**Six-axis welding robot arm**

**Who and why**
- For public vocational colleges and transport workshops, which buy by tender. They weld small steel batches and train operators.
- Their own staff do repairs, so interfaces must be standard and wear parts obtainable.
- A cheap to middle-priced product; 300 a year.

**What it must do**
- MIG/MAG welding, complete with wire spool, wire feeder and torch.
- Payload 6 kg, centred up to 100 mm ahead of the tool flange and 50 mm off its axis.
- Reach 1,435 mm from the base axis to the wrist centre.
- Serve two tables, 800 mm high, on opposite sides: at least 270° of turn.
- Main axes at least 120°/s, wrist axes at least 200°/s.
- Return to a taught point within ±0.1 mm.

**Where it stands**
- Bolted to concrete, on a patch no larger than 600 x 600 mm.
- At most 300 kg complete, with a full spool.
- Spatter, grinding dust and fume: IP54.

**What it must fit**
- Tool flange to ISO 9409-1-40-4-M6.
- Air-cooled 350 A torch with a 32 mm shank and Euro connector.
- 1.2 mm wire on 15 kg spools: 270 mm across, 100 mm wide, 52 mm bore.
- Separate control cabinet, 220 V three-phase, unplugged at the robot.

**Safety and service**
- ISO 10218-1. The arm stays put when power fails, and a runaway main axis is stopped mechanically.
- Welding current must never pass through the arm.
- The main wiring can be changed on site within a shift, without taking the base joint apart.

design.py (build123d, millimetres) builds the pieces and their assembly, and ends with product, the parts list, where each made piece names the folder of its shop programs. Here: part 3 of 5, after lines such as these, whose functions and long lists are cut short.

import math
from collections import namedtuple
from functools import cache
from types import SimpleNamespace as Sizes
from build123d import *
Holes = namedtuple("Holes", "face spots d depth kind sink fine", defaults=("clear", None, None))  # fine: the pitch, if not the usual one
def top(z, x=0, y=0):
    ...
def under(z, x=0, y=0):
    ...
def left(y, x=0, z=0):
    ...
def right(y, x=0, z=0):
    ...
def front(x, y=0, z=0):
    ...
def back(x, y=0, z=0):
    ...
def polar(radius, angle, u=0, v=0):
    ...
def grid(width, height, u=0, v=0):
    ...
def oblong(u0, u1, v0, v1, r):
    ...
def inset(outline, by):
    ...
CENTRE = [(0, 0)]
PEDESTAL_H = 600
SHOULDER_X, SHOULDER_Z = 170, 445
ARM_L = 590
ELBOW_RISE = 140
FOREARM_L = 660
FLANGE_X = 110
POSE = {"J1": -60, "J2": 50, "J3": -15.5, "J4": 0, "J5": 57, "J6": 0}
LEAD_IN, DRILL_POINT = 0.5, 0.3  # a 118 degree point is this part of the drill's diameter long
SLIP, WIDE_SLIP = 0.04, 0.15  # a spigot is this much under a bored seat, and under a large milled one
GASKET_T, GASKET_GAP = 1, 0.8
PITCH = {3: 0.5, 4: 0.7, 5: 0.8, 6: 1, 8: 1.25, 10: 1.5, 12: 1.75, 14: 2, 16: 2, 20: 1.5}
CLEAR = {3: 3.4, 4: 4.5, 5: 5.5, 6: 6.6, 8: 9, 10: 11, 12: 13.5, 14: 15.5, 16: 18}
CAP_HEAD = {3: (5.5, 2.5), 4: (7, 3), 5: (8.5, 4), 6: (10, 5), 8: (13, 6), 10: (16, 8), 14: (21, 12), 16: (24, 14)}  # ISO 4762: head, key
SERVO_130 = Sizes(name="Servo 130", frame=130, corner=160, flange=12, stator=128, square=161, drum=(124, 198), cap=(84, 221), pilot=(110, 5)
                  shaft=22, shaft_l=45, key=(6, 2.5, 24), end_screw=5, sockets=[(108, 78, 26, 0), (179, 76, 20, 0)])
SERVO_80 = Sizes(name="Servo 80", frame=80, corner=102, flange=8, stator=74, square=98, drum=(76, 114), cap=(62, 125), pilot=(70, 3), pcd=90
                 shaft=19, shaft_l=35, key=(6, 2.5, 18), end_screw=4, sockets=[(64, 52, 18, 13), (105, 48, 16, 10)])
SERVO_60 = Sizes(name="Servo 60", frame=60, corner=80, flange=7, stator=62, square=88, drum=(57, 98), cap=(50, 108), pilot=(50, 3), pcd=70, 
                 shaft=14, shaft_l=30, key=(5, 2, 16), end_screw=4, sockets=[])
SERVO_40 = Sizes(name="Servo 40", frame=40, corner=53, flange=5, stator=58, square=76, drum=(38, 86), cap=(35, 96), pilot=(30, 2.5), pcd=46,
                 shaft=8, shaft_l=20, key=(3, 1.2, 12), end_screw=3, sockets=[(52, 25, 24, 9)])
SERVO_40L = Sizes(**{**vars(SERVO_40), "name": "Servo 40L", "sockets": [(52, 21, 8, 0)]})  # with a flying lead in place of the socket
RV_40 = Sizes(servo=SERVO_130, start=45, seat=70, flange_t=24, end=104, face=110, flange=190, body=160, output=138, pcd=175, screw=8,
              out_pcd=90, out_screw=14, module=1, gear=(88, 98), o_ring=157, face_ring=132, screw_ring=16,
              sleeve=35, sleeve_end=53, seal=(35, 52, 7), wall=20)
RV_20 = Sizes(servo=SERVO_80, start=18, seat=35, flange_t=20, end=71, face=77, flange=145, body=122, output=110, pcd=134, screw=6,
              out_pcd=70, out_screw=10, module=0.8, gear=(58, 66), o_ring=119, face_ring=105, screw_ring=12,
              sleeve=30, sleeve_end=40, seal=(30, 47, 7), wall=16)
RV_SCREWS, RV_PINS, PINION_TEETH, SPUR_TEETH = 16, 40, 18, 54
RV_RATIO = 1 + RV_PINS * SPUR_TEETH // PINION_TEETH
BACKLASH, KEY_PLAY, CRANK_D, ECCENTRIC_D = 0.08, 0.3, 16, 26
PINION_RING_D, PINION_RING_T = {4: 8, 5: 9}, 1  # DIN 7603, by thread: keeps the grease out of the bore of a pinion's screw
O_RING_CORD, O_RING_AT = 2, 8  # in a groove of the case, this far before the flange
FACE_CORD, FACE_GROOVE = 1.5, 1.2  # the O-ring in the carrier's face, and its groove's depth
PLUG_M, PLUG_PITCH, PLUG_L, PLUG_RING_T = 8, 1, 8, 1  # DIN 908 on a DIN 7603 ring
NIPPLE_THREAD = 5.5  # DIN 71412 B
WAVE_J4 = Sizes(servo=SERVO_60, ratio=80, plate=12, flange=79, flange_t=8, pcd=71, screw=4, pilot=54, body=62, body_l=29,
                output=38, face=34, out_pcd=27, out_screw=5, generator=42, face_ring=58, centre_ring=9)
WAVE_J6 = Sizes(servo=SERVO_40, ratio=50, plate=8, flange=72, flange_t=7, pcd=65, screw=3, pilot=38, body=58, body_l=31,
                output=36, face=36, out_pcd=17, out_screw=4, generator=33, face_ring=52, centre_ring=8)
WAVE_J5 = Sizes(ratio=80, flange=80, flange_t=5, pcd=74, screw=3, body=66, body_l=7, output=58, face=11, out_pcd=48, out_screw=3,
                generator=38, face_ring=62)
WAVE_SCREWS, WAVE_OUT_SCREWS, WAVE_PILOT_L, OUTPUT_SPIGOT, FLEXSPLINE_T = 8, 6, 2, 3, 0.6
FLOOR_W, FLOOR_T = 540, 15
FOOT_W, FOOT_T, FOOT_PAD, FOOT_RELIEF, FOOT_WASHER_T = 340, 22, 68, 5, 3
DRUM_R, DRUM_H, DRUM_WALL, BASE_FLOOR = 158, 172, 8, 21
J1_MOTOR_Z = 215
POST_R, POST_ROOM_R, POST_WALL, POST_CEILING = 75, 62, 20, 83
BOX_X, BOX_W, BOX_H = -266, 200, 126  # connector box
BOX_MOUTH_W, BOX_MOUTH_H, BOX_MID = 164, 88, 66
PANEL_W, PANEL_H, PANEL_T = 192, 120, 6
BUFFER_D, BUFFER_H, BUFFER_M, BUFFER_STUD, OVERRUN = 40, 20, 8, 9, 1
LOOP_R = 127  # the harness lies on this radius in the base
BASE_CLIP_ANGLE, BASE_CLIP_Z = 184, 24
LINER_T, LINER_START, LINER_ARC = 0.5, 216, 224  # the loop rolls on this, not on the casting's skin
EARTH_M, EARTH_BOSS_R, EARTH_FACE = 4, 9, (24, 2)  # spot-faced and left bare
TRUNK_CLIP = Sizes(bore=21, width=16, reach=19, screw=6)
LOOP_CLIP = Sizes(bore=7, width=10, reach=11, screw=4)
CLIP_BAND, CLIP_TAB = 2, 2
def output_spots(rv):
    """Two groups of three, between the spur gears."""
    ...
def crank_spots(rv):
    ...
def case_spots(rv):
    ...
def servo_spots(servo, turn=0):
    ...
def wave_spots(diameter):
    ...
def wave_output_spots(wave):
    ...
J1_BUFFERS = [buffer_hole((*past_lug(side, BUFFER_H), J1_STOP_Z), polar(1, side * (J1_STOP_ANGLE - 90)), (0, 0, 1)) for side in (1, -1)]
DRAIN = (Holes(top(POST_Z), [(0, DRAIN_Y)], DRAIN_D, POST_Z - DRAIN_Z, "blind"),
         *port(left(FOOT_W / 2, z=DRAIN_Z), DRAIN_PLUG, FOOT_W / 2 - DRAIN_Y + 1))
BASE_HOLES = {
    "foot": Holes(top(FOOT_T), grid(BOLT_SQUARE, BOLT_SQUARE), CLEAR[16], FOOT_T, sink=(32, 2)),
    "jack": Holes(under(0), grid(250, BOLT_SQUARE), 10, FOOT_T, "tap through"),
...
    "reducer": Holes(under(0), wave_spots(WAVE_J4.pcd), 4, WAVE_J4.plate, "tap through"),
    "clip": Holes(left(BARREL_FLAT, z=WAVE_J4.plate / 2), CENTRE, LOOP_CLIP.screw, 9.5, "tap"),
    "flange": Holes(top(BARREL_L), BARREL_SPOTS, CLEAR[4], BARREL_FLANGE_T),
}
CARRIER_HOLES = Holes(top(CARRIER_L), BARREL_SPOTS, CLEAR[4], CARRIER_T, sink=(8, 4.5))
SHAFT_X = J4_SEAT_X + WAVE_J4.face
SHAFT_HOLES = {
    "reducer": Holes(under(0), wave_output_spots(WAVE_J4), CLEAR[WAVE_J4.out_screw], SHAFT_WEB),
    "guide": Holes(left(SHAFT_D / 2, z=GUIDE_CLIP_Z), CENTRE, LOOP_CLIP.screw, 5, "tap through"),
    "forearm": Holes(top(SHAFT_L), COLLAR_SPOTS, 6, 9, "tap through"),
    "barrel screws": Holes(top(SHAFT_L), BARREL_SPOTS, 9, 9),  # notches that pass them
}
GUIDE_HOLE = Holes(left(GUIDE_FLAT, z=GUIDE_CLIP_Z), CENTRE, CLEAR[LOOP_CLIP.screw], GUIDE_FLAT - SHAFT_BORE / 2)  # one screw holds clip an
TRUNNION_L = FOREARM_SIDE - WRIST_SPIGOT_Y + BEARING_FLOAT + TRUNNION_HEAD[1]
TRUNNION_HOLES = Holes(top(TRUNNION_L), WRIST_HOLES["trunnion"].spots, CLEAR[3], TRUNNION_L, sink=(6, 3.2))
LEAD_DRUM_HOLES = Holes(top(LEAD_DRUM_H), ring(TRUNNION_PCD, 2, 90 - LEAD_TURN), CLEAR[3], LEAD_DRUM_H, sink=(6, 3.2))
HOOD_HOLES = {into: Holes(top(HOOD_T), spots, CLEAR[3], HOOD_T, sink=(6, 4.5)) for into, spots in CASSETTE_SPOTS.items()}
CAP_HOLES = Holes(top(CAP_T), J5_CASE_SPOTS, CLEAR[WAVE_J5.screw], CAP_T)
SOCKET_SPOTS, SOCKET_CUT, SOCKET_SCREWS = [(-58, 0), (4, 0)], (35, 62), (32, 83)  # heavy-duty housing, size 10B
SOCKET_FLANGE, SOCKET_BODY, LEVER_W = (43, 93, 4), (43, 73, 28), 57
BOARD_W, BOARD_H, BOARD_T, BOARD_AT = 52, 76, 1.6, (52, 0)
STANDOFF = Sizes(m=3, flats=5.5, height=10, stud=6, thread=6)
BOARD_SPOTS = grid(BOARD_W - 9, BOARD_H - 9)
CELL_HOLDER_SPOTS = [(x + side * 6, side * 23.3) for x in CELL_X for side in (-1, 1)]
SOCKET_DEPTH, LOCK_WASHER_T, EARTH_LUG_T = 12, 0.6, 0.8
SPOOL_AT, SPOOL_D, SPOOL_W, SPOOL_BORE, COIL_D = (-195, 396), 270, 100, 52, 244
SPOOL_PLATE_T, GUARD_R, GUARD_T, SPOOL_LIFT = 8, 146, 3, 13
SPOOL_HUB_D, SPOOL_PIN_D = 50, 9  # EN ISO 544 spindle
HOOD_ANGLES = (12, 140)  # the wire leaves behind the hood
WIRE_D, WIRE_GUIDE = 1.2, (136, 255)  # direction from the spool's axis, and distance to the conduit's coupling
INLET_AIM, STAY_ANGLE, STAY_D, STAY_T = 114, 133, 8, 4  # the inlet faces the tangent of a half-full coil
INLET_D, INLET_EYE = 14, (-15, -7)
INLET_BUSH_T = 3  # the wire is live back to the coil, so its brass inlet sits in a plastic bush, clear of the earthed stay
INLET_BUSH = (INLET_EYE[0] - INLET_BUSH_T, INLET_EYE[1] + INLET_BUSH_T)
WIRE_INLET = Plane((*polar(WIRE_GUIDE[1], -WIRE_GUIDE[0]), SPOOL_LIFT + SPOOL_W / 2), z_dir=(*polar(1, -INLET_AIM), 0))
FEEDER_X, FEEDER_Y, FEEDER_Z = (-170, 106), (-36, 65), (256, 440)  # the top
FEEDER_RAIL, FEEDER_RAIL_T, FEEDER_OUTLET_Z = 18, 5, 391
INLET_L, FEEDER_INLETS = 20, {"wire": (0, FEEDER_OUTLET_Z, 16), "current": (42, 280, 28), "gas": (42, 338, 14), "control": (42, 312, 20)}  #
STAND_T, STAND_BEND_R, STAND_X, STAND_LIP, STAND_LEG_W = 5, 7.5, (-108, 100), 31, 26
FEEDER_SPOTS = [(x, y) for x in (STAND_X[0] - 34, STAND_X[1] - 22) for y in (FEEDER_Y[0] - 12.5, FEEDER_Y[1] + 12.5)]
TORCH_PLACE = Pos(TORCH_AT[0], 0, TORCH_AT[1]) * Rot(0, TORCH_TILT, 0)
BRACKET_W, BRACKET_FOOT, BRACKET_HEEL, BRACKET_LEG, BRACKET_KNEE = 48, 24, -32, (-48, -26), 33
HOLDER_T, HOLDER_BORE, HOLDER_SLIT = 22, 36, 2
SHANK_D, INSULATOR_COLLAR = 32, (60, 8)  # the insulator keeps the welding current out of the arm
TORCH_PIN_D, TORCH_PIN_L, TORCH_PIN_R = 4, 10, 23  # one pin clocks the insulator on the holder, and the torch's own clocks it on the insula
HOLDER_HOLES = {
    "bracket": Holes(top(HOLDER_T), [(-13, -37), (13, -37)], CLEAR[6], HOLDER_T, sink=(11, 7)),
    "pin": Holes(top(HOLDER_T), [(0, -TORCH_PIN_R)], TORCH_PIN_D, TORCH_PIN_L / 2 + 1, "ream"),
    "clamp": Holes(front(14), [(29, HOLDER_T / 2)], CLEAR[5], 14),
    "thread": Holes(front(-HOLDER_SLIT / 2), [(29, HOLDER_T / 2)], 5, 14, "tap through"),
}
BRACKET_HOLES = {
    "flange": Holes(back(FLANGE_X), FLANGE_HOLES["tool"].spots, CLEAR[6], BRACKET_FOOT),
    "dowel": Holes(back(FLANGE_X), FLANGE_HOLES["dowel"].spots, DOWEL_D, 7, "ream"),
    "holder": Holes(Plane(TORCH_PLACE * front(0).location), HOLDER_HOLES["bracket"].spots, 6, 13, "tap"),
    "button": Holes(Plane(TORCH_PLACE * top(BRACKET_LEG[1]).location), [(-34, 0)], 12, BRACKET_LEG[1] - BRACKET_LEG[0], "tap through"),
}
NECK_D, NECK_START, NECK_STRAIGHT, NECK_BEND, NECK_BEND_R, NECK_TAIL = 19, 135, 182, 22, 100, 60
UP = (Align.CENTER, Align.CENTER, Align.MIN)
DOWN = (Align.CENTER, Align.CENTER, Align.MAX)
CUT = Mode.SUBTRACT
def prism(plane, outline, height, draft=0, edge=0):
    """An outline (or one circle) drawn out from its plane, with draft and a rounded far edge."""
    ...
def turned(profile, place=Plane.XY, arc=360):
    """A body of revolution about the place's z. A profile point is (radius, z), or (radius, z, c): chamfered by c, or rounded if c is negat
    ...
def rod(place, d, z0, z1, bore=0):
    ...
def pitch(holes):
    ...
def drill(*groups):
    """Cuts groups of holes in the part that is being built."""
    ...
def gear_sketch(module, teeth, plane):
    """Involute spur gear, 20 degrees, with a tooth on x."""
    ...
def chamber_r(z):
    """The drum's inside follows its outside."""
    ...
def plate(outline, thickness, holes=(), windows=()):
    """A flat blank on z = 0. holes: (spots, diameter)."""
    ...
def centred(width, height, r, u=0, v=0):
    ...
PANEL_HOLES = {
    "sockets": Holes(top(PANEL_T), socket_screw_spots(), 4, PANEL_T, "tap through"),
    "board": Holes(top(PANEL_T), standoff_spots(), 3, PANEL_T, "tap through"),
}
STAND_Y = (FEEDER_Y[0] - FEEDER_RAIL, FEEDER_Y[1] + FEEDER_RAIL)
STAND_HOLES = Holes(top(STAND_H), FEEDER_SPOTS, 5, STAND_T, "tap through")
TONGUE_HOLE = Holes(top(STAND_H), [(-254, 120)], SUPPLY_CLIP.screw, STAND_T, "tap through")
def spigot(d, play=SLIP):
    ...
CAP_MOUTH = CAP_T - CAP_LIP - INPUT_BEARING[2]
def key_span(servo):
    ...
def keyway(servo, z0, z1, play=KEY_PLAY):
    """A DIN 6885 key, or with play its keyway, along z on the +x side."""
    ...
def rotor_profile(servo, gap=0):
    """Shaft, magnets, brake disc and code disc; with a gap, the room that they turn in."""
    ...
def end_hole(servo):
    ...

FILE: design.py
def servo_rotor(servo):
    with BuildPart() as rotor:
        add([turned(rotor_profile(servo)), keyway(servo, *key_span(servo), play=0)])
        drill(end_hole(servo))
    return rotor.part


def disc_span(rv):
    return rv.start + 7, rv.seat - 3


def carrier_profile(rv, gap=0):
    """The carrier's outside, with the races of its two angular-contact bearings. Pins and cycloid discs are one ring of the case."""
    r, waist, (low, high) = spigot(rv.output) + gap, crank_spots(rv)[0][0] + ECCENTRIC_D / 2 + 1 + gap, disc_span(rv)
    profile = [(r, rv.start), (r, low + gap), (waist, low + gap), (waist, high - gap), (r, high - gap)]
    for z in (rv.seat, rv.end - 14):
        profile += [(r, z - gap), (r + 3, z - gap), (r + 3, z + 8 + gap), (r, z + 8 + gap)]
    return profile + [(r, rv.face, LEAD_IN)]


def face_groove(face, ring_d):
    return rod(face, ring_d + 2 * FACE_CORD + 0.4, -FACE_GROOVE, 0, ring_d - 0.4)


def rv_case(rv):
    r, groove, flange_end = spigot(rv.body), rv.seat - O_RING_AT, rv.seat + rv.flange_t
    with BuildPart() as case:
        add(turned([(0, rv.start), (r, rv.start, 1), (r, rv.seat), (rv.flange / 2, rv.seat), (rv.flange / 2, flange_end, LEAD_IN), (r, flange_end),
                    (r, rv.end, LEAD_IN), (0, rv.end)]))
        add(rod(top(groove), rv.flange, -0.7 * O_RING_CORD, 0.7 * O_RING_CORD, rv.o_ring), mode=CUT)
        add(turned([(0, rv.start), *carrier_profile(rv, 0.05), (0, rv.face)]), mode=CUT)
        drill(Holes(top(flange_end), case_spots(rv), CLEAR[rv.screw], rv.flange_t))
    return case.part


def rv_output_holes(rv):
    return Holes(top(rv.face), output_spots(rv), rv.out_screw, 1.7 * rv.out_screw, "tap")


def rv_carrier(rv):
    with BuildPart() as carrier:
        add(turned([(rv.sleeve / 2 + 1, rv.start), *carrier_profile(rv), (rv.sleeve / 2 + 1, rv.face)]))
        add(face_groove(top(rv.face), rv.face_ring), mode=CUT)
        add([rod(top(0, u, v), ECCENTRIC_D + 0.2, *disc_span(rv)) for u, v in crank_spots(rv)], mode=CUT)
        drill(rv_output_holes(rv), Holes(top(rv.face), crank_spots(rv), CRANK_D + 0.08, rv.face - rv.start - 4,
                                         sink=(rv.module * (SPUR_TEETH + 3), rv.face - rv.gear[0] + 0.2)))
    return carrier.part


def rv_crank(rv):
    with BuildPart() as crank:
        extrude(gear_sketch(rv.module, SPUR_TEETH, top(rv.gear[0]).rotated((0, 0, 180 / SPUR_TEETH))), rv.gear[1] - rv.gear[0], dir=(0, 0, 1))
        add(rod(top(0), CRANK_D, rv.start + 4.2, rv.gear[1] + 2))
        add(rod(top(0), ECCENTRIC_D, disc_span(rv)[0] + 0.2, disc_span(rv)[1] - 0.2))
    return crank.part


def wave_output_profile(wave, gap=0):
    r, race = spigot(wave.output) + gap, wave.body / 2 - 6 + gap
    return [(0, wave.body_l - 9 - gap), (race, wave.body_l - 9 - gap), (race, wave.body_l - 2 + gap), (r, wave.body_l - 2 + gap), (r, wave.face, LEAD_IN), (0, wave.face)]


def generator_end(wave):
    return wave.servo.shaft_l - wave.plate + 1.5


def wave_housing(wave):
    """Circular spline and outer race; the seat of its flange lies on z = 0."""
    with BuildPart() as housing:
        add(turned([(0, -WAVE_PILOT_L), (spigot(wave.pilot), -WAVE_PILOT_L, LEAD_IN), (spigot(wave.pilot), 0), (wave.flange / 2, 0, LEAD_IN),
                    (wave.flange / 2, wave.flange_t, LEAD_IN), (wave.body / 2, wave.flange_t), (wave.body / 2, wave.body_l, 1.5), (0, wave.body_l)]))
        add([turned(wave_output_profile(wave, 0.05)), rod(top(0), wave.generator + 2 * FLEXSPLINE_T + 0.1, -WAVE_PILOT_L, wave.body_l - 8)], mode=CUT)
        add(face_groove(under(0), wave.face_ring), mode=CUT)
        drill(Holes(top(wave.flange_t), wave_spots(wave.pcd), CLEAR[wave.screw], wave.flange_t))
    return housing.part


def wave_output_holes(wave):
    return Holes(top(wave.face), wave_output_spots(wave), wave.out_screw, 8, "tap")


def wave_output(wave):
    with BuildPart() as output:
        add(turned(wave_output_profile(wave)))
        add(rod(top(0), wave.generator + 2 * FLEXSPLINE_T, 0, wave.body_l - 8, wave.generator + 0.1))  # the flexspline's cup
        drill(wave_output_holes(wave), Holes(top(wave.face), CENTRE, wave.centre_ring - 1, wave.face, sink=(wave.centre_ring + 2 * FACE_CORD, FACE_GROOVE)))
    return output.part


def wave_generator(wave):
    servo, end = wave.servo, generator_end(wave)
    with BuildPart() as generator:
        add(rod(top(0), wave.generator, 0, end, CLEAR[servo.end_screw]))
        add(rod(top(0), servo.shaft + 10, key_span(servo)[0] - wave.plate, 0))
        add([rod(top(-wave.plate), servo.shaft, 0, servo.shaft_l), keyway(servo, -wave.plate, servo.shaft_l - wave.plate)], mode=CUT)
    return generator.part


J5_BACK = CAP_SPIGOT + 0.3 - WAVE_J5.flange_t  # of what turns under the cap


def make_j5_reducer_housing():
    wave = WAVE_J5
    with BuildPart() as housing:
        add(turned([(wave.output / 2, -wave.flange_t), (wave.flange / 2, -wave.flange_t), (wave.flange / 2, 0), (spigot(wave.body), 0),
                    (spigot(wave.body), wave.body_l, LEAD_IN), (wave.output / 2 + 0.05, wave.body_l), (wave.output / 2 + 0.05, J5_BACK), (wave.output / 2, J5_BACK)]))
        add(face_groove(under(-wave.flange_t), wave.face_ring), mode=CUT)
        drill(Holes(top(0), J5_CASE_SPOTS, CLEAR[wave.screw], wave.flange_t))
    return housing.part


def make_j5_reducer_output():
    wave, seat, boss = WAVE_J5, INPUT_BEARING[1] / 2, WAVE_J5.face - INPUT_BEARING[2]
    with BuildPart() as output:
        add(turned([(wave.generator / 2 + 0.05, J5_BACK), (spigot(wave.output), J5_BACK), (spigot(wave.output), wave.face, LEAD_IN), (seat, wave.face, LEAD_IN),
                    (seat, boss), (INPUT_BOSS_D / 2, boss), (INPUT_BOSS_D / 2, wave.body_l + 0.3), (wave.generator / 2 + 0.05, wave.body_l + 0.3)]))
        drill(Holes(under(J5_BACK), wave_spots(wave.out_pcd), CLEAR[wave.out_screw], wave.face - J5_BACK, sink=(6, -J5_BACK)))
    return output.part


INPUT_BEARING_Z = (WRIST_SPIGOT_Y - J5_MOTOR_Y, FOREARM_SIDE + CAP_MOUTH - J5_MOTOR_Y)
INPUT_KEY_SEAT = front(SERVO_40.shaft / 2 + SERVO_40.key[1] - INPUT_KEY[0], z=(PULLEY_Y - J5_MOTOR_Y + SERVO_40.shaft_l) / 2)


def make_pulley_key():
    side, length = INPUT_KEY
    return plate([(0, end * (length - side) / 2, side / 2) for end in (-1, 1)], side)


def make_j5_wave_generator():
    """Dished on both sides for the bearings. Its stub is like the 40 mm servo's shaft, and z counts as there."""
    seat, (inner, outer) = J5_SEAT_Y - J5_MOTOR_Y, INPUT_BEARING_Z
    web = inner + INPUT_BEARING[2], outer - INPUT_FLOAT
    with BuildPart() as generator:
        add(rod(top(seat), WAVE_J5.generator, -WAVE_J5.body_l, -J5_BACK, INPUT_BOSS_D + 2))
        add([rod(top(0), WAVE_J5.generator, web[0] + 0.5, web[1] - 0.5), rod(top(0), INPUT_SHOULDER_D, *web)])
        add(turned([(0, inner), (SERVO_40.shaft / 2, inner, LEAD_IN), (SERVO_40.shaft / 2, SERVO_40.shaft_l, 0.3), (0, SERVO_40.shaft_l)]))
        add(INPUT_KEY_SEAT * make_pulley_key(), mode=CUT)
        drill(end_hole(SERVO_40))
    return generator.part


PULLEY_R = BELT_PITCH * PULLEY_TEETH / (2 * math.pi) - 0.38  # over the teeth
PULLEY_WEB = 2


def make_pulley():
    """z counts from the motor's flange."""
    low, servo = PULLEY_Y - J5_MOTOR_Y, SERVO_40
    with BuildPart() as pulley:
        with BuildSketch(top(low)):
            Circle(PULLEY_R)
            with PolarLocations(PULLEY_R - 0.3, PULLEY_TEETH):
                Circle(0.95, mode=CUT)
        extrude(amount=PULLEY_L)
        add([rod(top(low), PULLEY_FLANGE, z, z + 1.2) for z in (0, PULLEY_L - 1.2)])
        add([rod(top(0), servo.shaft, 0, servo.shaft_l), keyway(servo, 0, servo.shaft_l)], mode=CUT)
        drill(Holes(top(low + PULLEY_L), CENTRE, CLEAR[3], PULLEY_L, sink=(8, low + PULLEY_L - servo.shaft_l - PULLEY_WEB)))
    return pulley.part


def make_belt():
    """The belt's back and cords; its teeth are left off."""
    inside = [(0, 0, PULLEY_R), (BELT_SPAN, 0, PULLEY_R)]
    return plate(inset(inside, -1.2), BELT_W, windows=[inside])


# ================================================================ standard parts
@cache
def cap_screw(m, length):
    head, key = CAP_HEAD[m]
    with BuildPart() as screw:
        add(turned([(0, -length), (m / 2, -length, min(0.12 * m, 0.6)), (m / 2, 0), (head / 2, 0), (head / 2, m, 0.1 * m), (0, m)]))
        with BuildSketch(top(m)):
            RegularPolygon(key / 2, 6, major_radius=False)
        extrude(amount=-0.55 * m, mode=CUT)
    return screw.part


def make_grease_plug():
    with BuildPart() as plug:
        add(turned([(0, -PLUG_L), (PLUG_M / 2, -PLUG_L, LEAD_IN), (PLUG_M / 2, 0), (6, 0), (6, 3, LEAD_IN), (0, 3)]))
        with BuildSketch(top(3)):
            RegularPolygon(2, 6, major_radius=False)
        extrude(amount=-4, mode=CUT)
    return plug.part


def taper_plug(plug):
    """DIN 906: its outer end lies on z = 0, and its thread tapers 1 in 16."""
    r, taper, edge = plug.m / 2, plug.length / 32, 0.6 * plug.pitch
    with BuildPart() as body:
        add(turned([(0, -plug.length), (r - taper, -plug.length, edge), (r, 0, edge), (0, 0)]))
        with BuildSketch():
            RegularPolygon(plug.key / 2, 6, major_radius=False)
        extrude(amount=-plug.length / 2, mode=CUT)
    return body.part


def make_grease_nipple():
    """DIN 71412 B; its head leans toward +x."""
    with BuildPart() as nipple:
        with BuildSketch():
            RegularPolygon(4.5, 6, major_radius=False, rotation=30)
        extrude(amount=8)
        add(turned([(1.25, -NIPPLE_THREAD), (PLUG_M / 2, -NIPPLE_THREAD, 0.6), (PLUG_M / 2, 0), (1.25, 0)]))
        add(turned([(0, 0), (3, 0), (3, 5), (2.45, 6.4), (2.45, 7.8), (3.25, 8.8), (3.25, 9.9), (1.6, 12.5), (0, 12.5)], Pos(0, 0, 4.5) * Rot(0, 45, 0)))
    return nipple.part


def make_plug_ring():
    return rod(top(0), 11.5, 0, PLUG_RING_T, PLUG_M + 0.2)


def pinion_ring(servo):
    return rod(top(0), PINION_RING_D[servo.end_screw], 0, PINION_RING_T, servo.end_screw + 0.2)


def make_skirt_seal():
    return rod(top(0), 2 * DRUM_R - 2, 0, FELT_T, 2 * (DRUM_R - DRUM_WALL) + 2)


def make_floor_liner():
    inner, outer = POST_R + 12, DRUM_R - DRUM_WALL - 3
    return turned([(inner, 0), (outer, 0), (outer, LINER_T), (inner, LINER_T)], arc=LINER_ARC)


def make_wall_liner():
    wall = [(chamber_r(z), z) for z in (BASE_FLOOR + 12, DRUM_H - 1)]
    return turned(wall + [(r - LINER_T, z) for r, z in wall[::-1]], arc=LINER_ARC + 30)


def make_foot_washer():
    return rod(top(0), 30, 0, FOOT_WASHER_T, 17)


def make_anchor():
    """What stands above the floor of a wedge anchor, with its washer and nut; the washer lies on z = 0."""
    with BuildPart() as anchor:
        add(turned([(0, -FLOOR_T), (8, -FLOOR_T), (8, 0), (15, 0), (15, 3), (8, 3), (8, 30, 1.5), (0, 30)]))
        with BuildSketch(top(3)):
            RegularPolygon(12, 6, major_radius=False)
        extrude(amount=14)
    return anchor.part


def make_earth_lock_washer():
    with BuildPart() as washer:
        add(rod(top(0), 8, 0, LOCK_WASHER_T, 4.3))
        with PolarLocations(4, 11):
            Box(2, 0.5, 2, mode=CUT)
    return washer.part


def dowel(d, length):
    return turned([(0, 0), (d / 2, 0, d / 10), (d / 2, length, d / 10), (0, length)])


def standoff(size):
    r, lead = size.m / 2, PITCH[size.m]
    with BuildPart() as post:
        Cylinder(0.59 * size.flats, size.height, align=UP)
        chamfer(post.edges().filter_by(GeomType.CIRCLE), 0.08 * size.flats)
        with BuildSketch():
            RegularPolygon(size.flats / 2, 6, major_radius=False, rotation=30)
        extrude(amount=size.height, mode=Mode.INTERSECT)
        drill(Holes(top(size.height), CENTRE, size.m, size.thread))
        Cylinder(r - 0.65 * lead, 1.5 * lead, align=DOWN)
        with Locations((0, 0, -1.5 * lead)):
            Cylinder(r, size.stud - 1.5 * lead, align=DOWN)
        chamfer(post.edges().group_by(Axis.Z)[0], 0.6 * lead)
    return post.part


def bearing_ring(size, outer):
    """The row of balls is one bead on the inner ring, in the outer ring's race."""
    bore_d, outside, width = size
    middle, land = (bore_d + outside) / 4, (outside - bore_d) / 6
    seat, lip, gap = (outside / 2, outside / 2 - land, 0.03) if outer else (bore_d / 2, bore_d / 2 + land, -0.03)
    with BuildPart() as race:
        add(turned([(seat, 0, LEAD_IN), (seat, width, LEAD_IN), (lip, width), (lip, width - 0.5), (middle + gap, width - 0.5), (middle + gap, 0.5),
                    (lip, 0.5), (lip, 0)]))
        with Locations((0, 0, width / 2)):
            Torus(middle, 0.8 * land + gap, mode=CUT if outer else Mode.ADD)
    return race.part


def lip_seal(size):
    """DIN 3760 A with its 0.3 of oversize, the air side on z = 0."""
    r, rim, w = size[0] / 2, (size[1] + 0.3) / 2, size[2]
    return turned([(rim, 0, LEAD_IN), (rim, w, LEAD_IN), (rim - 2.4, w), (rim - 2.4, 0.3 * w), (r + 0.35 * w, 0.3 * w), (r + 0.35 * w, 0.95 * w),
                   (r + 0.23 * w, 0.95 * w), (r, 0.72 * w), (r + 0.2 * w, 0.28 * w), (r + 0.2 * w, 0)])


def o_ring(d, cord):
    with BuildPart() as seal:
        Torus((d + cord) / 2, cord / 2)
    return seal.part


def make_bumper():
    return plate(BUMPER_OUTLINE, BUMPER_H, windows=[BUMPER_WINDOW])


def make_bumper_washer():
    bore_d, d, thickness = BUMPER_WASHER
    return rod(top(0), d, 0, thickness, bore_d)


def make_bumper_screw():
    r = BUMPER_M / 2
    with BuildPart() as screw:
        add(turned([(0, -BUMPER_SCREW_L), (r, -BUMPER_SCREW_L, 0.6), (r, 0), (5.25, 0), (5.25, 3.3, -2.9), (0, 3.3)]))
        with BuildSketch(top(3.3)):
            RegularPolygon(2, 6, major_radius=False)
        extrude(amount=-2.1, mode=CUT)
    return screw.part


def make_stop_buffer():
    return turned([(0, -BUFFER_STUD), (BUFFER_M / 2, -BUFFER_STUD, LEAD_IN), (BUFFER_M / 2, 0), (BUFFER_D / 2, 0), (BUFFER_D / 2, BUFFER_H, -3), (0, BUFFER_H)])


def clip_eye(clip):
    return 0, clip.reach, clip.bore / 2 + CLIP_BAND


def p_clip(clip):
    """Its screw stands at the origin, and the harness runs along x."""
    eye = front(*clip_eye(clip))
    with BuildPart() as band:
        with Locations((0, -1.2 * clip.screw, 0)):
            Box(clip.width, clip.reach + 1.2 * clip.screw + 1, CLIP_TAB, align=(Align.CENTER, Align.MIN, Align.MIN))
        add(rod(eye, clip.bore + 2 * CLIP_BAND - 0.4, -clip.width / 2, clip.width / 2))
        add(rod(eye, clip.bore - 0.2, -clip.width, clip.width), mode=CUT)
        drill(Holes(top(CLIP_TAB), CENTRE, CLEAR[clip.screw], CLIP_TAB))
    return band.part


def gland(m):
    size = GLANDS[m]
    with BuildPart() as body:
        with BuildSketch():
            RegularPolygon(size.flats / 2, 6, major_radius=False)
        extrude(amount=size.thread)
        add(turned([(0, -size.thread), (m / 2, -size.thread), (m / 2, 1), (size.flats / 2 - 0.5, 1), (size.flats / 2 - 0.5, size.height, -2), (0, size.height)]))
        Hole(size.bore / 2)
    return body.part

def make_sensor_socket():
    rear, mouth = SENSOR_SOCKET
    with BuildPart() as socket:
        with BuildSketch():
            RegularPolygon(12, 6, major_radius=False)
        extrude(amount=4)
        add([rod(top(0), SENSOR_M, rear, 0), rod(top(0), 12, 0, mouth)])
    return socket.part


def make_panel_socket():
    """Its two locking levers are drawn shut."""
    (width, length, height), foot = SOCKET_BODY, SOCKET_FLANGE[2]
    with BuildPart() as lever:
        add(prism(front(-LEVER_W / 2), [(15, 10, 5), (42, 30, 5), (30, 35, 5)], LEVER_W))
        add(prism(top(0), centred(LEVER_W - 6, length + 3, 2), 2 * height), mode=CUT)
        add(rod(front(0, 15, 10), 7, -LEVER_W / 2, LEVER_W / 2))
    with BuildPart() as socket:
        add(plate(centred(*SOCKET_FLANGE), foot, [(grid(*SOCKET_SCREWS), CLEAR[4])]))
        add([prism(top(foot), centred(width, length, 5), height - foot, edge=1.5), lever.part, lever.part.rotate(Axis.Z, 180)])
        add(prism(top(0), centred(SOCKET_CUT[0] - 2, SOCKET_CUT[1] - 2, 3), -SOCKET_DEPTH))
        add(prism(top(height), centred(width - 9, length - 9, 3), -14), mode=CUT)
        drill(Holes(top(2 * height), grid(*SOCKET_SCREWS), 8, 2 * height - foot))
    return socket.part


def make_battery_board():
    return plate(centred(BOARD_W, BOARD_H, 2), BOARD_T, [(BOARD_SPOTS, 3.2), (CELL_HOLDER_SPOTS, 2.6)])


# ================================================================ bought welding gear
HUB_START, HUB_END = 9, SPOOL_LIFT + SPOOL_W
AXLE_HOLE = Holes(under(0), CENTRE, 14, 26, "tap")
DRIVE_PIN = Holes(under(0), [(44.5, 0)], 11, 14)  # EN ISO 544 spool


def make_spool_axle():
    with BuildPart() as axle:
        add(turned([(0, 0), (24, 0), (24, GUARD_T + STAY_T), (30, GUARD_T + STAY_T), (30, HUB_START), (14, HUB_START), (14, HUB_END + 18), (17, HUB_END + 18),
                    (17, HUB_END + 22, 2), (0, HUB_END + 22)]))
        drill(AXLE_HOLE)
    return axle.part


def make_spool_hub():
    with BuildPart() as hub:
        add(turned([(14.1, HUB_START), (55, HUB_START), (55, SPOOL_LIFT), (SPOOL_HUB_D / 2, SPOOL_LIFT), (SPOOL_HUB_D / 2, HUB_END - 2), (24, HUB_END - 2),
                    (24, HUB_END + 18), (14.1, HUB_END + 18)]))
        add(rod(top(SPOOL_LIFT, *DRIVE_PIN.spots[0]), SPOOL_PIN_D, 0, 12))
    return hub.part


def make_spool_nut():
    with BuildPart() as nut:
        add(turned([(24, 0), (38, 0), (36, 16, -3), (24, 16)]))
        with Locations(top(5)), PolarLocations(40, 8):
            Cylinder(6, 12, align=UP, mode=CUT)
    return nut.part


STAY_ARM = [(0, 0, 36), (*polar(GUARD_R + 10, -STAY_ANGLE), 9)]


def make_spool_guard():
    """A clear shell behind the spool, with a hood over its top. v points down."""
    with BuildPart() as guard:
        add(turned([(24, 0), (GUARD_R, 0), (GUARD_R, 16), (GUARD_R - GUARD_T, 16), (GUARD_R - GUARD_T, GUARD_T), (24, GUARD_T)]))
        add(turned([(GUARD_R - GUARD_T, 0), (GUARD_R, 0), (GUARD_R, 72), (GUARD_R - GUARD_T, 72)], Rot(0, 0, -HOOD_ANGLES[1]), HOOD_ANGLES[1] - HOOD_ANGLES[0]))
        add(prism(top(GUARD_T), inset(STAY_ARM, -0.5), STAY_T + 0.5), mode=CUT)
    return guard.part


def make_inlet_stay():
    """A steel arm under the axle's collar, and a bent rod from it to the eye that holds the wire inlet."""
    (u, v, _), height, bend = STAY_ARM[1], WIRE_INLET.origin.Z, 12
    reach = WIRE_GUIDE[1] + INLET_EYE[1] - 3 - math.hypot(u, v)
    with BuildPart() as stay:
        with BuildLine(Plane((u, v, 0), polar(1, -STAY_ANGLE), polar(1, -STAY_ANGLE - 90))):
            FilletPolyline((0, GUARD_T), (0, height), (reach, height), radius=bend)
        with BuildSketch(top(GUARD_T, u, v)):
            Circle(STAY_D / 2)
        sweep()
        add(Pos(0, 0, GUARD_T) * plate(STAY_ARM, STAY_T, [(CENTRE, 48)]))
        add(rod(WIRE_INLET, INLET_D + 24, *INLET_EYE))
        add(rod(WIRE_INLET, INLET_D + 2 * INLET_BUSH_T, *INLET_BUSH), mode=CUT)
    return stay.part


def make_inlet_bush():
    """Two collared halves, drawn as one."""
    with BuildPart() as bush:
        add(rod(top(0), INLET_D + 10, *INLET_BUSH, INLET_D))
        add(rod(top(0), 2 * INLET_D, *INLET_EYE, INLET_D + 2 * INLET_BUSH_T), mode=CUT)
    return bush.part


def make_wire_inlet():
    """A flared mouth, and the coupling of the conduit on z = 0."""
    r, (low, high) = INLET_D / 2, INLET_BUSH
    return turned([(9, -32), (11, -32), (11, -28), (r + 1, low - 4), (r + 1, low), (r, low), (r, high), (r + 2, high), (r + 2, 0, 1), (WIRE_D, 0), (WIRE_D, low, -12)])


def make_spool():
    r, core, hub = SPOOL_D / 2, 72, SPOOL_BORE / 2
    with BuildPart() as spool:
        add(turned([(hub, 0), (r, 0), (r, 6), (core, 6), (core, SPOOL_W - 6), (r, SPOOL_W - 6), (r, SPOOL_W, -2), (r - 6, SPOOL_W), (r - 6, SPOOL_W - 2),
                    (core + 2, SPOOL_W - 2), (core + 2, SPOOL_W), (core - 4, SPOOL_W), (core - 4, 18), (hub + 6, 18), (hub + 6, SPOOL_W), (hub, SPOOL_W)]))
        with Locations(top(SPOOL_W - 2)), PolarLocations((core + r) / 2 - 2, 12):
            Box(r - core - 6, 2, 1.5, align=UP)
        with Locations(top(18)), PolarLocations((core + hub) / 2, 6, 30):
            Box(core - hub - 4, 3, SPOOL_W - 24, align=UP)
        drill(DRIVE_PIN)
    return spool.part


def make_wire_coil():
    return rod(top(0), COIL_D, 6, SPOOL_W - 6, 144)


FEEDER_DOOR = oblong(FEEDER_X[0] + 8, FEEDER_X[1] - 8, FEEDER_Z[0] + 32, FEEDER_Z[1] - 8, 12)
FEEDER_LATCH = Holes(left(FEEDER_Y[1] + 1, FEEDER_X[1] - 24, FEEDER_Z[0] + 42), CENTRE, 8, 10)
FEEDER_HINGE, HINGE_KNUCKLE = (FEEDER_X[0] + 8, FEEDER_X[1] - 24), 30
RAIL_SPOTS = [(x, FEEDER_Y[1] + FEEDER_RAIL / 2) for x in (-23, 16)]  # spare holes in the feeder's foot
FEEDER_CONTROLS = Holes(front(FEEDER_X[1], 38, FEEDER_Z[0]), [(0, 57), (0, 97)], 8, 10)
CONTROL_STEM = [(0, -10), (6, -10), (6, -7), (4, -7), (4, 0)]  # with its nut behind the wall


def make_feeder_case():
    (x0, x1), (y0, y1), (z0, z1) = FEEDER_X, FEEDER_Y, FEEDER_Z
    with BuildPart() as case:
        add(prism(top(z0), oblong(x0, x1 - 6, *STAND_Y, 4), FEEDER_RAIL_T))
        add(prism(top(z0 + 1), oblong(x0, x1, y0, y1, 6), z1 - z0 - 1, edge=4))
        add(turned([(0, 0), (24, 0), (24, 16, 2), (20, 16), (19, 34), (0, 34)], front(x1, z=FEEDER_OUTLET_Z)))  # Euro torch connector
        add([rod(back(x0, y, z), d, 0, INLET_L) for y, z, d in FEEDER_INLETS.values()])
        add(rod(front(x1, -22, z0 + 28), 14, 0, 26))  # control socket
        add(prism(right(y1), oblong(*FEEDER_HINGE, z0 + 16, z0 + 24, 3), -2))
        with Locations([(x, y1 + 2, z0 + 20) for x in range(FEEDER_HINGE[0] + HINGE_KNUCKLE, FEEDER_HINGE[1] - 9, HINGE_KNUCKLE)]):
            Box(1, 3, 9, mode=CUT)
        add(prism(right(y1), FEEDER_DOOR, 2), mode=CUT)
        drill(Holes(top(z0 + FEEDER_RAIL_T), FEEDER_SPOTS + RAIL_SPOTS, CLEAR[5], FEEDER_RAIL_T))
        add([turned(CONTROL_STEM + CENTRE, place) for holes in (FEEDER_CONTROLS, FEEDER_LATCH) for place in seats(Pos(), holes)], mode=CUT)
    return case.part


def make_feeder_door():
    with BuildPart() as door:
        add(prism(right(FEEDER_Y[1] + 1), FEEDER_DOOR, 3))
        drill(FEEDER_LATCH)
    return door.part


def knob(d, height):
    return turned([*CONTROL_STEM, (d / 2, 0), (d / 2, height / 3), (d / 2 - 2, height / 3), (d / 2 - 2, height, -2), (0, height)])


def make_inch_button():
    return turned([(0, -16), (6, -16), (6, 0), (9, 0), (9, 6), (12, 6), (12, 28, -4), (0, 28)])


def make_shock_sensor():
    """z runs along the torch from the top of the holder."""
    r, shoulder = SHANK_D / 2, HOLDER_T + INSULATOR_COLLAR[1]
    with BuildPart() as sensor:
        add(turned([(4, -32), (r, -32, 2), (r, shoulder), (27, shoulder), (33, shoulder + 6), (33, 74, 3), (12, 74), (12, 102), (4, 102)]))
        add(Pos(0, TORCH_PIN_R, shoulder + 1 - TORCH_PIN_L / 2) * dowel(TORCH_PIN_D - SLIP, TORCH_PIN_L))
    return sensor.part


def make_sensor_boot():
    return turned([(12, 74), (28, 74), (28, 82, -3), (21, 85), (24, 91, -2), (16, 102), (12, 102)])


def make_torch_nut():
    with BuildPart() as nut:
        add(rod(top(0), 28, 102, NECK_START))
        with BuildSketch(top(108)):
            RegularPolygon(18, 6, major_radius=False)
        extrude(amount=22)
        Hole(4)
    return nut.part


NECK_END_PLACE = Pos(0, -NECK_BEND_R, NECK_STRAIGHT) * Rot(NECK_BEND, 0, 0) * Pos(0, NECK_BEND_R, NECK_TAIL)


def make_torch_neck():
    with BuildPart() as neck:
        with BuildLine(Plane.YZ):
            Line((0, NECK_START), (0, NECK_STRAIGHT))
            bend = JernArc((0, NECK_STRAIGHT), (0, 1), NECK_BEND_R, NECK_BEND)
            PolarLine(bend @ 1, NECK_TAIL, 90 + NECK_BEND)
        with BuildSketch(top(NECK_START)):
            Circle(NECK_D / 2)
            Circle(4, mode=CUT)
        sweep()
    return neck.part


def make_gas_diffuser():
    with BuildPart() as diffuser:
        add(turned([(4, 0), (10, 0), (10, 16), (8, 18), (8, 40), (4.5, 40), (4.5, 52), (1, 52), (1, 49), (2.5, 49), (2.5, 36), (4, 34)]))
        add([rod(across, 2.5, -5, 5) for across in (front(0, z=45), right(0, z=45))], mode=CUT)
    return diffuser.part


def make_contact_tip():
    return turned([(0.6, 52), (4, 52), (4, 84), (2.5, 94), (0.6, 94)])


def make_gas_nozzle():
    return turned([(8, 34), (10, 34), (10, 74), (8, 94), (6.5, 94), (8, 74)])


# ================================================================ where the links stand
BASE = Pos(0, 0, PEDESTAL_H) * Rot(0, 0, -90)
TURRET = BASE * Rot(0, 0, POSE["J1"])
LOWER_ARM = TURRET * Pos(SHOULDER_X, 0, SHOULDER_Z) * Rot(0, POSE["J2"] - 90, 0)
UPPER_ARM = LOWER_ARM * Pos(ARM_L, 0, 0) * Rot(0, POSE["J3"] + 90, 0)
ROLL = UPPER_ARM * Pos(0, 0, ELBOW_RISE) * Rot(POSE["J4"], 0, 0)
WRIST = ROLL * Pos(FOREARM_L, 0, 0) * Rot(0, POSE["J5"], 0)
HAND = WRIST * Rot(POSE["J6"], 0, 0)


def on(link, face):
    return link * face.location


def point(place, x=0, y=0, z=0):
    return [round(c, 3) for c in (place * Pos(x, y, z)).position]


def way(place, x=0, y=0, z=0):
    return [round(c, 6) for c in (place * Pos(x, y, z)).position - place.position]


def seats(link, holes, lift=0):
    """A place over each hole of a group, lift above its face."""
    return [on(link, holes.face) * Pos(u, v, lift) for u, v in holes.spots]


OVER = Rot(180, 0, 0)
# Each drive's frame lies on its motor's flange, with z along the shaft.
DRIVE = {
    "J1": on(TURRET, under(J1_MOTOR_Z)) * Rot(0, 0, 180),
    "J2": on(TURRET, right(J2_MOTOR_Y, SHOULDER_X, SHOULDER_Z)) * Rot(0, 0, 180),
    "J3": on(UPPER_ARM, right(J3_MOTOR_Y)) * Rot(0, 0, 135),
    "J4": on(UPPER_ARM, front(BARREL_X, z=ELBOW_RISE)),
    "J5": on(ROLL, left(J5_MOTOR_Y, J5_MOTOR_X)),
    "J6": on(WRIST, front(WRIST_X[1])) * Rot(0, 0, 180),
}
SERVO = {"J1": SERVO_130, "J2": SERVO_130, "J3": SERVO_80, "J4": SERVO_60, "J5": SERVO_40, "J6": SERVO_40L}
RV = {"J1": RV_40, "J2": RV_40, "J3": RV_20}
CARRIER = {"J1": on(BASE, under(J1_MOTOR_Z)) * Rot(0, 0, 90), "J2": on(LOWER_ARM, right(J2_MOTOR_Y)), "J3": on(LOWER_ARM, right(J3_MOTOR_Y, ARM_L))}
CRANKS = {axis: [CARRIER[axis] * Pos(u, v) for u, v in crank_spots(rv)] for axis, rv in RV.items()}
PINION_TIP = {axis: CARRIER[axis] * Pos(0, 0, rv.gear[1] + 1) for axis, rv in RV.items()}
J4_UNIT, J4_OUTPUT = DRIVE["J4"] * Pos(0, 0, WAVE_J4.plate), on(ROLL, front(J4_SEAT_X))
J5_UNIT, J5_OUTPUT = on(ROLL, right(J5_SEAT_Y, FOREARM_L)), on(WRIST, right(J5_SEAT_Y))
J6_UNIT, J6_OUTPUT = DRIVE["J6"] * Pos(0, 0, WAVE_J6.plate), on(HAND, front(J6_SEAT_X))
J5_INPUT = on(ROLL, left(J5_MOTOR_Y, FOREARM_L))
INPUT_CAP = on(ROLL, left(FOREARM_SIDE, FOREARM_L))
INPUT_BEARINGS = [J5_INPUT * Pos(0, 0, z) for z in INPUT_BEARING_Z]
NOSE = on(UPPER_ARM, front(NOSE_X - CARRIER_L, z=ELBOW_RISE))
SHAFT = on(ROLL, front(SHAFT_X))
LOOP_CLIPS = [seats(frame, holes)[0] * Rot(0, 0, 180) for frame, holes in ((DRIVE["J4"], BARREL_HOLES["clip"]), (SHAFT, GUIDE_HOLE))]
CHEEK = on(ROLL, right(-FOREARM_SIDE, FOREARM_L))
TRUNNION = on(WRIST, right(-WRIST_SPIGOT_Y))
LEAD_DRUM = TRUNNION * Pos(0, 0, TRUNNION_L) * Rot(0, 0, LEAD_TURN)
HOOD = CHEEK * Pos(0, 0, TRAY_T)
FLANGE = on(HAND, front(FLANGE_X - FLANGE_T))
TORCH = on(HAND * TORCH_PLACE, front(0))
TORCH_END = TORCH * NECK_END_PLACE
PANEL = on(BASE, back(BOX_X - GASKET_GAP, z=BOX_MID))
BOARD = PANEL * Pos(*BOARD_AT, -STANDOFF.height) * OVER
EARTHS = [seats(link, holes["earth"], -EARTH_FACE[1])[0] for link, holes in ((BASE, BASE_HOLES), (TURRET, TURRET_HOLES), (UPPER_ARM, ELBOW_HOLES))]
LID = UPPER_ARM * Pos(0, ELBOW_LEFT + GASKET_GAP, 0)
COVERS = [ROLL * Rot(turn, 0, 0) * Pos(0, FOREARM_SIDE + COVER_GAP, 0) for turn in (0, 180)]
SQUEEZE, FOAM_SQUEEZE = (GASKET_T - GASKET_GAP) / 2, (FOAM_T - COVER_GAP) / 2
REEL = on(TURRET, left(SPOOL_PAD_Y + SPOOL_PLATE_T, *SPOOL_AT))
STAND = UPPER_ARM * Pos(0, 0, FEEDER_PAD_Z)
GLAND_PLATE = TURRET * Pos(0, 0, GLAND_PLATE_Z)
DECK = {branch: seats(GLAND_PLATE, GLAND_PLATE_HOLES[branch])[0] for branch in DECK_GLANDS}
UNDER_PLATE = GLAND_PLATE * Rot(0, 0, TURRET_CLIP_ANGLE - 90) * Pos(0, LOOP_R - TRUNK_CLIP.reach) * Rot(0, 180, 0)
GLAND = on(UPPER_ARM, GLAND_FACE)
SENSOR = GLAND * Pos(*SENSOR_SPOT)
BUTTON = seats(HAND, BRACKET_HOLES["button"], -BRACKET_HOLES["button"].depth)[0] * OVER
BUMPER = seats(LOWER_ARM, ARM_HOLES["bumper"], -BUMPER_H)[0]
BUFFERS = [on(link, holes.face) for link, stops in ((BASE, J1_BUFFERS), (TURRET, J2_BUFFERS)) for holes in stops]
BELL_PORTS = seats(DRIVE["J1"], BELL_HOLES["grease"])
PLUGS = [CARRIER[axis] * Pos(u, v, RV[axis].face + HUB_WALL[axis]) for axis in ("J2", "J3") for u, v in crank_spots(RV[axis])] + BELL_PORTS[1:]
PORT_PLUGS = [on(link, holes.face) * Pos(0, 0, -1) for link, (_, holes) in ((TURRET, J2_PORT), (UPPER_ARM, J3_PORT))]
DRAIN_PORT = on(BASE, DRAIN[-1].face)
SCREW_RINGS = {axis: seats(CARRIER[axis], rv_output_holes(rv), FACE_GROOVE / 2) for axis, rv in RV.items()}
FOOT_WASHERS = seats(BASE, BASE_HOLES["foot"], -BASE_HOLES["foot"].sink[1])
TRUNK_CLIPS = [BASE * Rot(0, 0, BASE_CLIP_ANGLE - 90) * Pos(0, LOOP_R - TRUNK_CLIP.reach, BASE_CLIP_Z), UNDER_PLATE * Pos(0, 0, CLIP_POST.height)]
HOSE_CLIPS = [TURRET * Pos(*DECK_CLIP_AT, DECK_Z) * Rot(0, 0, 180), *seats(LOWER_ARM, ARM_HOLES["clip"])[:2]]
TONGUE_CLIP = seats(STAND, TONGUE_HOLE)[0] * Rot(0, 0, 90)
PACKAGE_CLIPS = [GLAND_PLATE * Rot(0, 0, PACKAGE_CLIP_ANGLE - 90) * Pos(0, PACKAGE_CLIP_R, GLAND_PLATE_T),
                 seats(LOWER_ARM, ARM_HOLES["clip"])[2] * Rot(0, 0, PACKAGE_CLIP_SLANT)]
WIRE_CLIPS = [place * Rot(0, 0, turn) for place, turn in zip(seats(ROLL, FOREARM_HOLES["clip"]), (0, 180))]


def motor_screws(axis, length):
    servo = SERVO[axis]
    return servo.screw, length, [DRIVE[axis] * Pos(u, v, -servo.flange) * OVER for u, v in servo_spots(servo)]


def case_screws(axis, length):
    rv = RV[axis]
    return rv.screw, length, [DRIVE[axis] * Pos(u, v, rv.seat + rv.flange_t) for u, v in case_spots(rv)]


def output_screws(axis, length):
    rv = RV[axis]
    return rv.out_screw, length, seats(CARRIER[axis], rv_output_holes(rv), HUB_WALL[axis])


# ISO 4762 screws, class 12.9, by their job: thread, length, and where each head bears.
# All but the earth screws go in with medium-strength threadlocker, which also seals the through threads; the J4 and J6 motors sit on flange sealant
SCREWS = {
    "Foot bolt": (16, 40, [place * Pos(0, 0, FOOT_WASHER_T) for place in FOOT_WASHERS]),
    "J1 output screw": output_screws("J1", 40), "J1 case screw": case_screws("J1", 75), "J1 motor screw": motor_screws("J1", 25),
    "J2 output screw": output_screws("J2", 40), "J2 case screw": case_screws("J2", 35), "J2 motor screw": motor_screws("J2", 25),
    "J3 output screw": output_screws("J3", 30), "J3 case screw": case_screws("J3", 30), "J3 motor screw": motor_screws("J3", 16),
    "Large pinion screw": (5, 65, [PINION_TIP[axis] * Pos(0, 0, PINION_RING_T) for axis in ("J1", "J2")]),
    "Small pinion screw": (4, 40, [PINION_TIP["J3"] * Pos(0, 0, PINION_RING_T)]),
    "J4 motor screw": motor_screws("J4", 16),
    "J4 case screw": (4, 16, [J4_UNIT * Pos(u, v, WAVE_J4.flange_t) for u, v in wave_spots(WAVE_J4.pcd)]),
    "J4 generator screw": (4, 10, [J4_UNIT * Pos(0, 0, generator_end(WAVE_J4))]),
    "J4 output screw": (WAVE_J4.out_screw, 12, seats(J4_OUTPUT, wave_output_holes(WAVE_J4), SHAFT_WEB)),
    "Barrel screw": (4, 20, seats(NOSE, CARRIER_HOLES, -CARRIER_HOLES.sink[1])),
    "Collar screw": (6, 20, seats(SHAFT, SHAFT_HOLES["forearm"], COLLAR_GRIP)),
    "J5 motor screw": motor_screws("J5", 8),
    "Motor plate screw": (4, 10, seats(ROLL, FOREARM_HOLES["motor plate"], MOTOR_PLATE_T)),
    "Pulley screw": (3, 8, [place * Pos(0, 0, SERVO_40.shaft_l + PULLEY_WEB) for place in (DRIVE["J5"], J5_INPUT)]),
    "J5 case screw": (3, 14, seats(INPUT_CAP, CAP_HOLES)),
    "J5 output screw": (3, 16, seats(WRIST, WRIST_HOLES["J5 reducer"], WAVE_J5.face)),
    "Retainer screw": (3, 8, seats(ROLL, FOREARM_HOLES["retainer"], RETAINER_T)),
    "Trunnion screw": (3, 25, seats(TRUNNION, TRUNNION_HOLES, -TRUNNION_HOLES.sink[1])),
    "Lead drum screw": (3, 10, seats(LEAD_DRUM, LEAD_DRUM_HOLES, -LEAD_DRUM_HOLES.sink[1])),
    **{job: (3, length, seats(HOOD, holes, -holes.sink[1])) for job, length, holes in zip(("Cassette screw", "Hood screw"), (16, 10), HOOD_HOLES.values())},
    "J6 motor screw": motor_screws("J6", 12),
    "J6 case screw": (3, 25, seats(WRIST, WRIST_HOLES["J6 reducer"], J6_RIM)),
    "J6 generator screw": (3, 8, [J6_UNIT * Pos(0, 0, generator_end(WAVE_J6))]),
    "J6 output screw": (WAVE_J6.out_screw, 10, seats(FLANGE, FLANGE_HOLES["reducer"])),
    "Torch bracket screw": (6, 30, seats(FLANGE, FLANGE_HOLES["tool"], BRACKET_FOOT)),
    "Holder screw": (6, 25, seats(TORCH, HOLDER_HOLES["bracket"], -HOLDER_HOLES["bracket"].sink[1])),
    "Clamp screw": (5, 25, seats(TORCH, HOLDER_HOLES["clamp"])),
    "Side cover screw": (4, 12, [place for cover in COVERS for place in seats(cover, COVER_HOLES, -COVER_HOLES.sink[1])]),
    "Elbow cover screw": (5, 30, seats(LID, LID_HOLES, -LID_HOLES.sink[1])),
    "Connector plate screw": (5, 16, seats(BASE, BASE_HOLES["panel"], GASKET_GAP + PANEL_T)),
    "Socket screw": (4, 10, seats(PANEL, PANEL_HOLES["sockets"], 4)),
    "Gland plate screw": (4, 14, seats(TURRET, TURRET_HOLES["hatch"], GASKET_GAP + GLAND_PLATE_T)),
    "Earth screw": (EARTH_M, 10, [place * Pos(0, 0, LOCK_WASHER_T + EARTH_LUG_T) for place in EARTHS]),
    "Plug plate screw": (4, 10, seats(UPPER_ARM, ELBOW_HOLES["plug plate"], PLUG_PLATE_T - LEDGE_FACE[1])),

    "Board screw": (3, 6, [BOARD * Pos(u, v, BOARD_T) for u, v in BOARD_SPOTS]),
    "Clip screw": (6, 12, [place * Pos(0, 0, CLIP_TAB) for place in (*TRUNK_CLIPS, *HOSE_CLIPS, TONGUE_CLIP)]),
    "Package screw": (6, 12, [place * Pos(0, 0, CLIP_TAB) for place in PACKAGE_CLIPS]),
    "Wire clip screw": (3, 8, [place * Pos(0, 0, CLIP_TAB) for place in WIRE_CLIPS]),
    "Loop clip screw": (LOOP_CLIP.screw, 10, [LOOP_CLIPS[0] * Pos(0, 0, CLIP_TAB)]),
    "Guide drum screw": (LOOP_CLIP.screw, 20, [LOOP_CLIPS[1] * Pos(0, 0, CLIP_TAB)]),
    "Spool bracket screw": (8, 25, seats(TURRET, TURRET_HOLES["spool"], SPOOL_PLATE_T)),
    "Axle screw": (14, 30, [REEL * Pos(0, 0, -SPOOL_PLATE_T) * OVER]),
    "Feeder bracket screw": (8, 20, seats(UPPER_ARM, ELBOW_HOLES["feeder"], STAND_T)),
    "Feeder screw": (5, 10, seats(STAND, STAND_HOLES, FEEDER_RAIL_T)),
}


def screws(job):
    m, length, places = SCREWS[job]
    return [place * cap_screw(m, length) for place in places]


def copies(piece, places):
    return [place * piece for place in places]


# ================================================================ parts list
YELLOW, BLACK = "#f2cd13 paint", "black paint"


def threads(*groups):
    return [{"male": False, "d": holes.d, "pitch": pitch(holes), "from": point(place), "to": point(place, z=-holes.depth)}
            for holes in groups if holes.kind.startswith("tap") for place in seats(Pos(), holes)]


def axial_thread(male, d, lead, z0, z1):
    return [{"male": male, "d": d, "pitch": lead, "from": [0, 0, z0], "to": [0, 0, z1]}]


def made(name, material, finish, *holes):
    return {name: {"folder": name.lower().replace(" ", "_"), "material": material, "finish": finish, "threads": threads(*holes)}}


def bought(unit, *parts):
    """The pieces of one bought unit: (name, material, finish, grams, threads if any)."""
    return {name: {"bought": unit, "material": material, "finish": finish, "grams": grams, "threads": sum(tapped, [])}
            for name, material, finish, grams, *tapped in parts}


def servo_unit(servo, rating, grams):
    name = servo.name
    return bought(f"AC servo motor, {servo.frame} mm frame, 220 V {rating}, with oil seal, 24 V spring brake holding at least the rated torque, and 17-bit multi-turn absolute encoder",
                  (f"{name} stator", "aluminium", BLACK, 0.55 * grams), (f"{name} brake", "steel", BLACK, 0.17 * grams),
                  (f"{name} encoder", "aluminium", BLACK, 0.06 * grams), (f"{name} rotor", "steel", "bright steel", 0.22 * grams, threads(end_hole(servo))))


def rv_unit(name, rv, rating, grams):
    return bought(f"cycloidal reducer {name}E, {RV_RATIO} to 1, {rating} N m, with angular-contact main bearings",
                  (f"{name} case", "alloy steel", YELLOW, 0.35 * grams), (f"{name} crank gear", "alloy steel", "bright steel", 0.03 * grams),
                  (f"{name} carrier", "alloy steel", "bright steel", 0.59 * grams, threads(rv_output_holes(rv))))


def wave_unit(axis, unit, grams, output=(), generator=()):
    return bought(f"strain wave reducer, {unit}, with crossed roller output bearing", (f"{axis} reducer housing", "alloy steel", "bright steel", grams[0]),
                  (f"{axis} reducer output", "bearing steel", "bright steel", grams[1], threads(*output)),
                  (f"{axis} wave generator", "alloy steel", "bright steel", grams[2], threads(*generator)))


def bearing_unit(axis, size, grams):
    return bought("thin section bearing {} x {} x {}, radial, sealed".format(*size),
                  *[(f"{axis} bearing {side} ring", "bearing steel", "ground steel", grams / 2) for side in ("outer", "inner")])


def seal_unit(name, size, grams):
    return bought("rotary shaft seal {} x {} x {}, type A, nbr".format(*size), (name, "rubber", "black rubber", grams))


def clip_unit(name, clip, grams):
    return bought(f"P-clip {clip.bore} mm, band {clip.width} wide, rubber-lined steel, M{clip.screw}", (name, "steel", "zinc steel", grams))


def plug_unit(name, plug, grams):
    thread = [{**axial_thread(True, plug.m, plug.pitch, 0, -plug.length)[0], "taper": "1:16"}]
    return bought(f"taper screw plug DIN906 M{plug.m}x{plug.pitch}, steel, hexagon socket {plug.key}", (name, "steel", "blackened steel", grams, thread))


def gland_unit(name, unit, m, *stuff):
    return bought(unit, (name, *stuff, axial_thread(True, m, GLAND_PITCH, 0, -GLANDS[m].thread)))


def standoff_unit(name, size, material, *stuff):
    m, lead = size.m, PITCH[size.m]
    return bought(f"male-female hexagon standoff M{m} x {size.height} + {size.stud}, {size.flats} across flats, {material}",
                  (name, material, *stuff, axial_thread(True, m, lead, -1.5 * lead, -size.stud), axial_thread(False, m, lead, size.height, size.height - size.thread)))
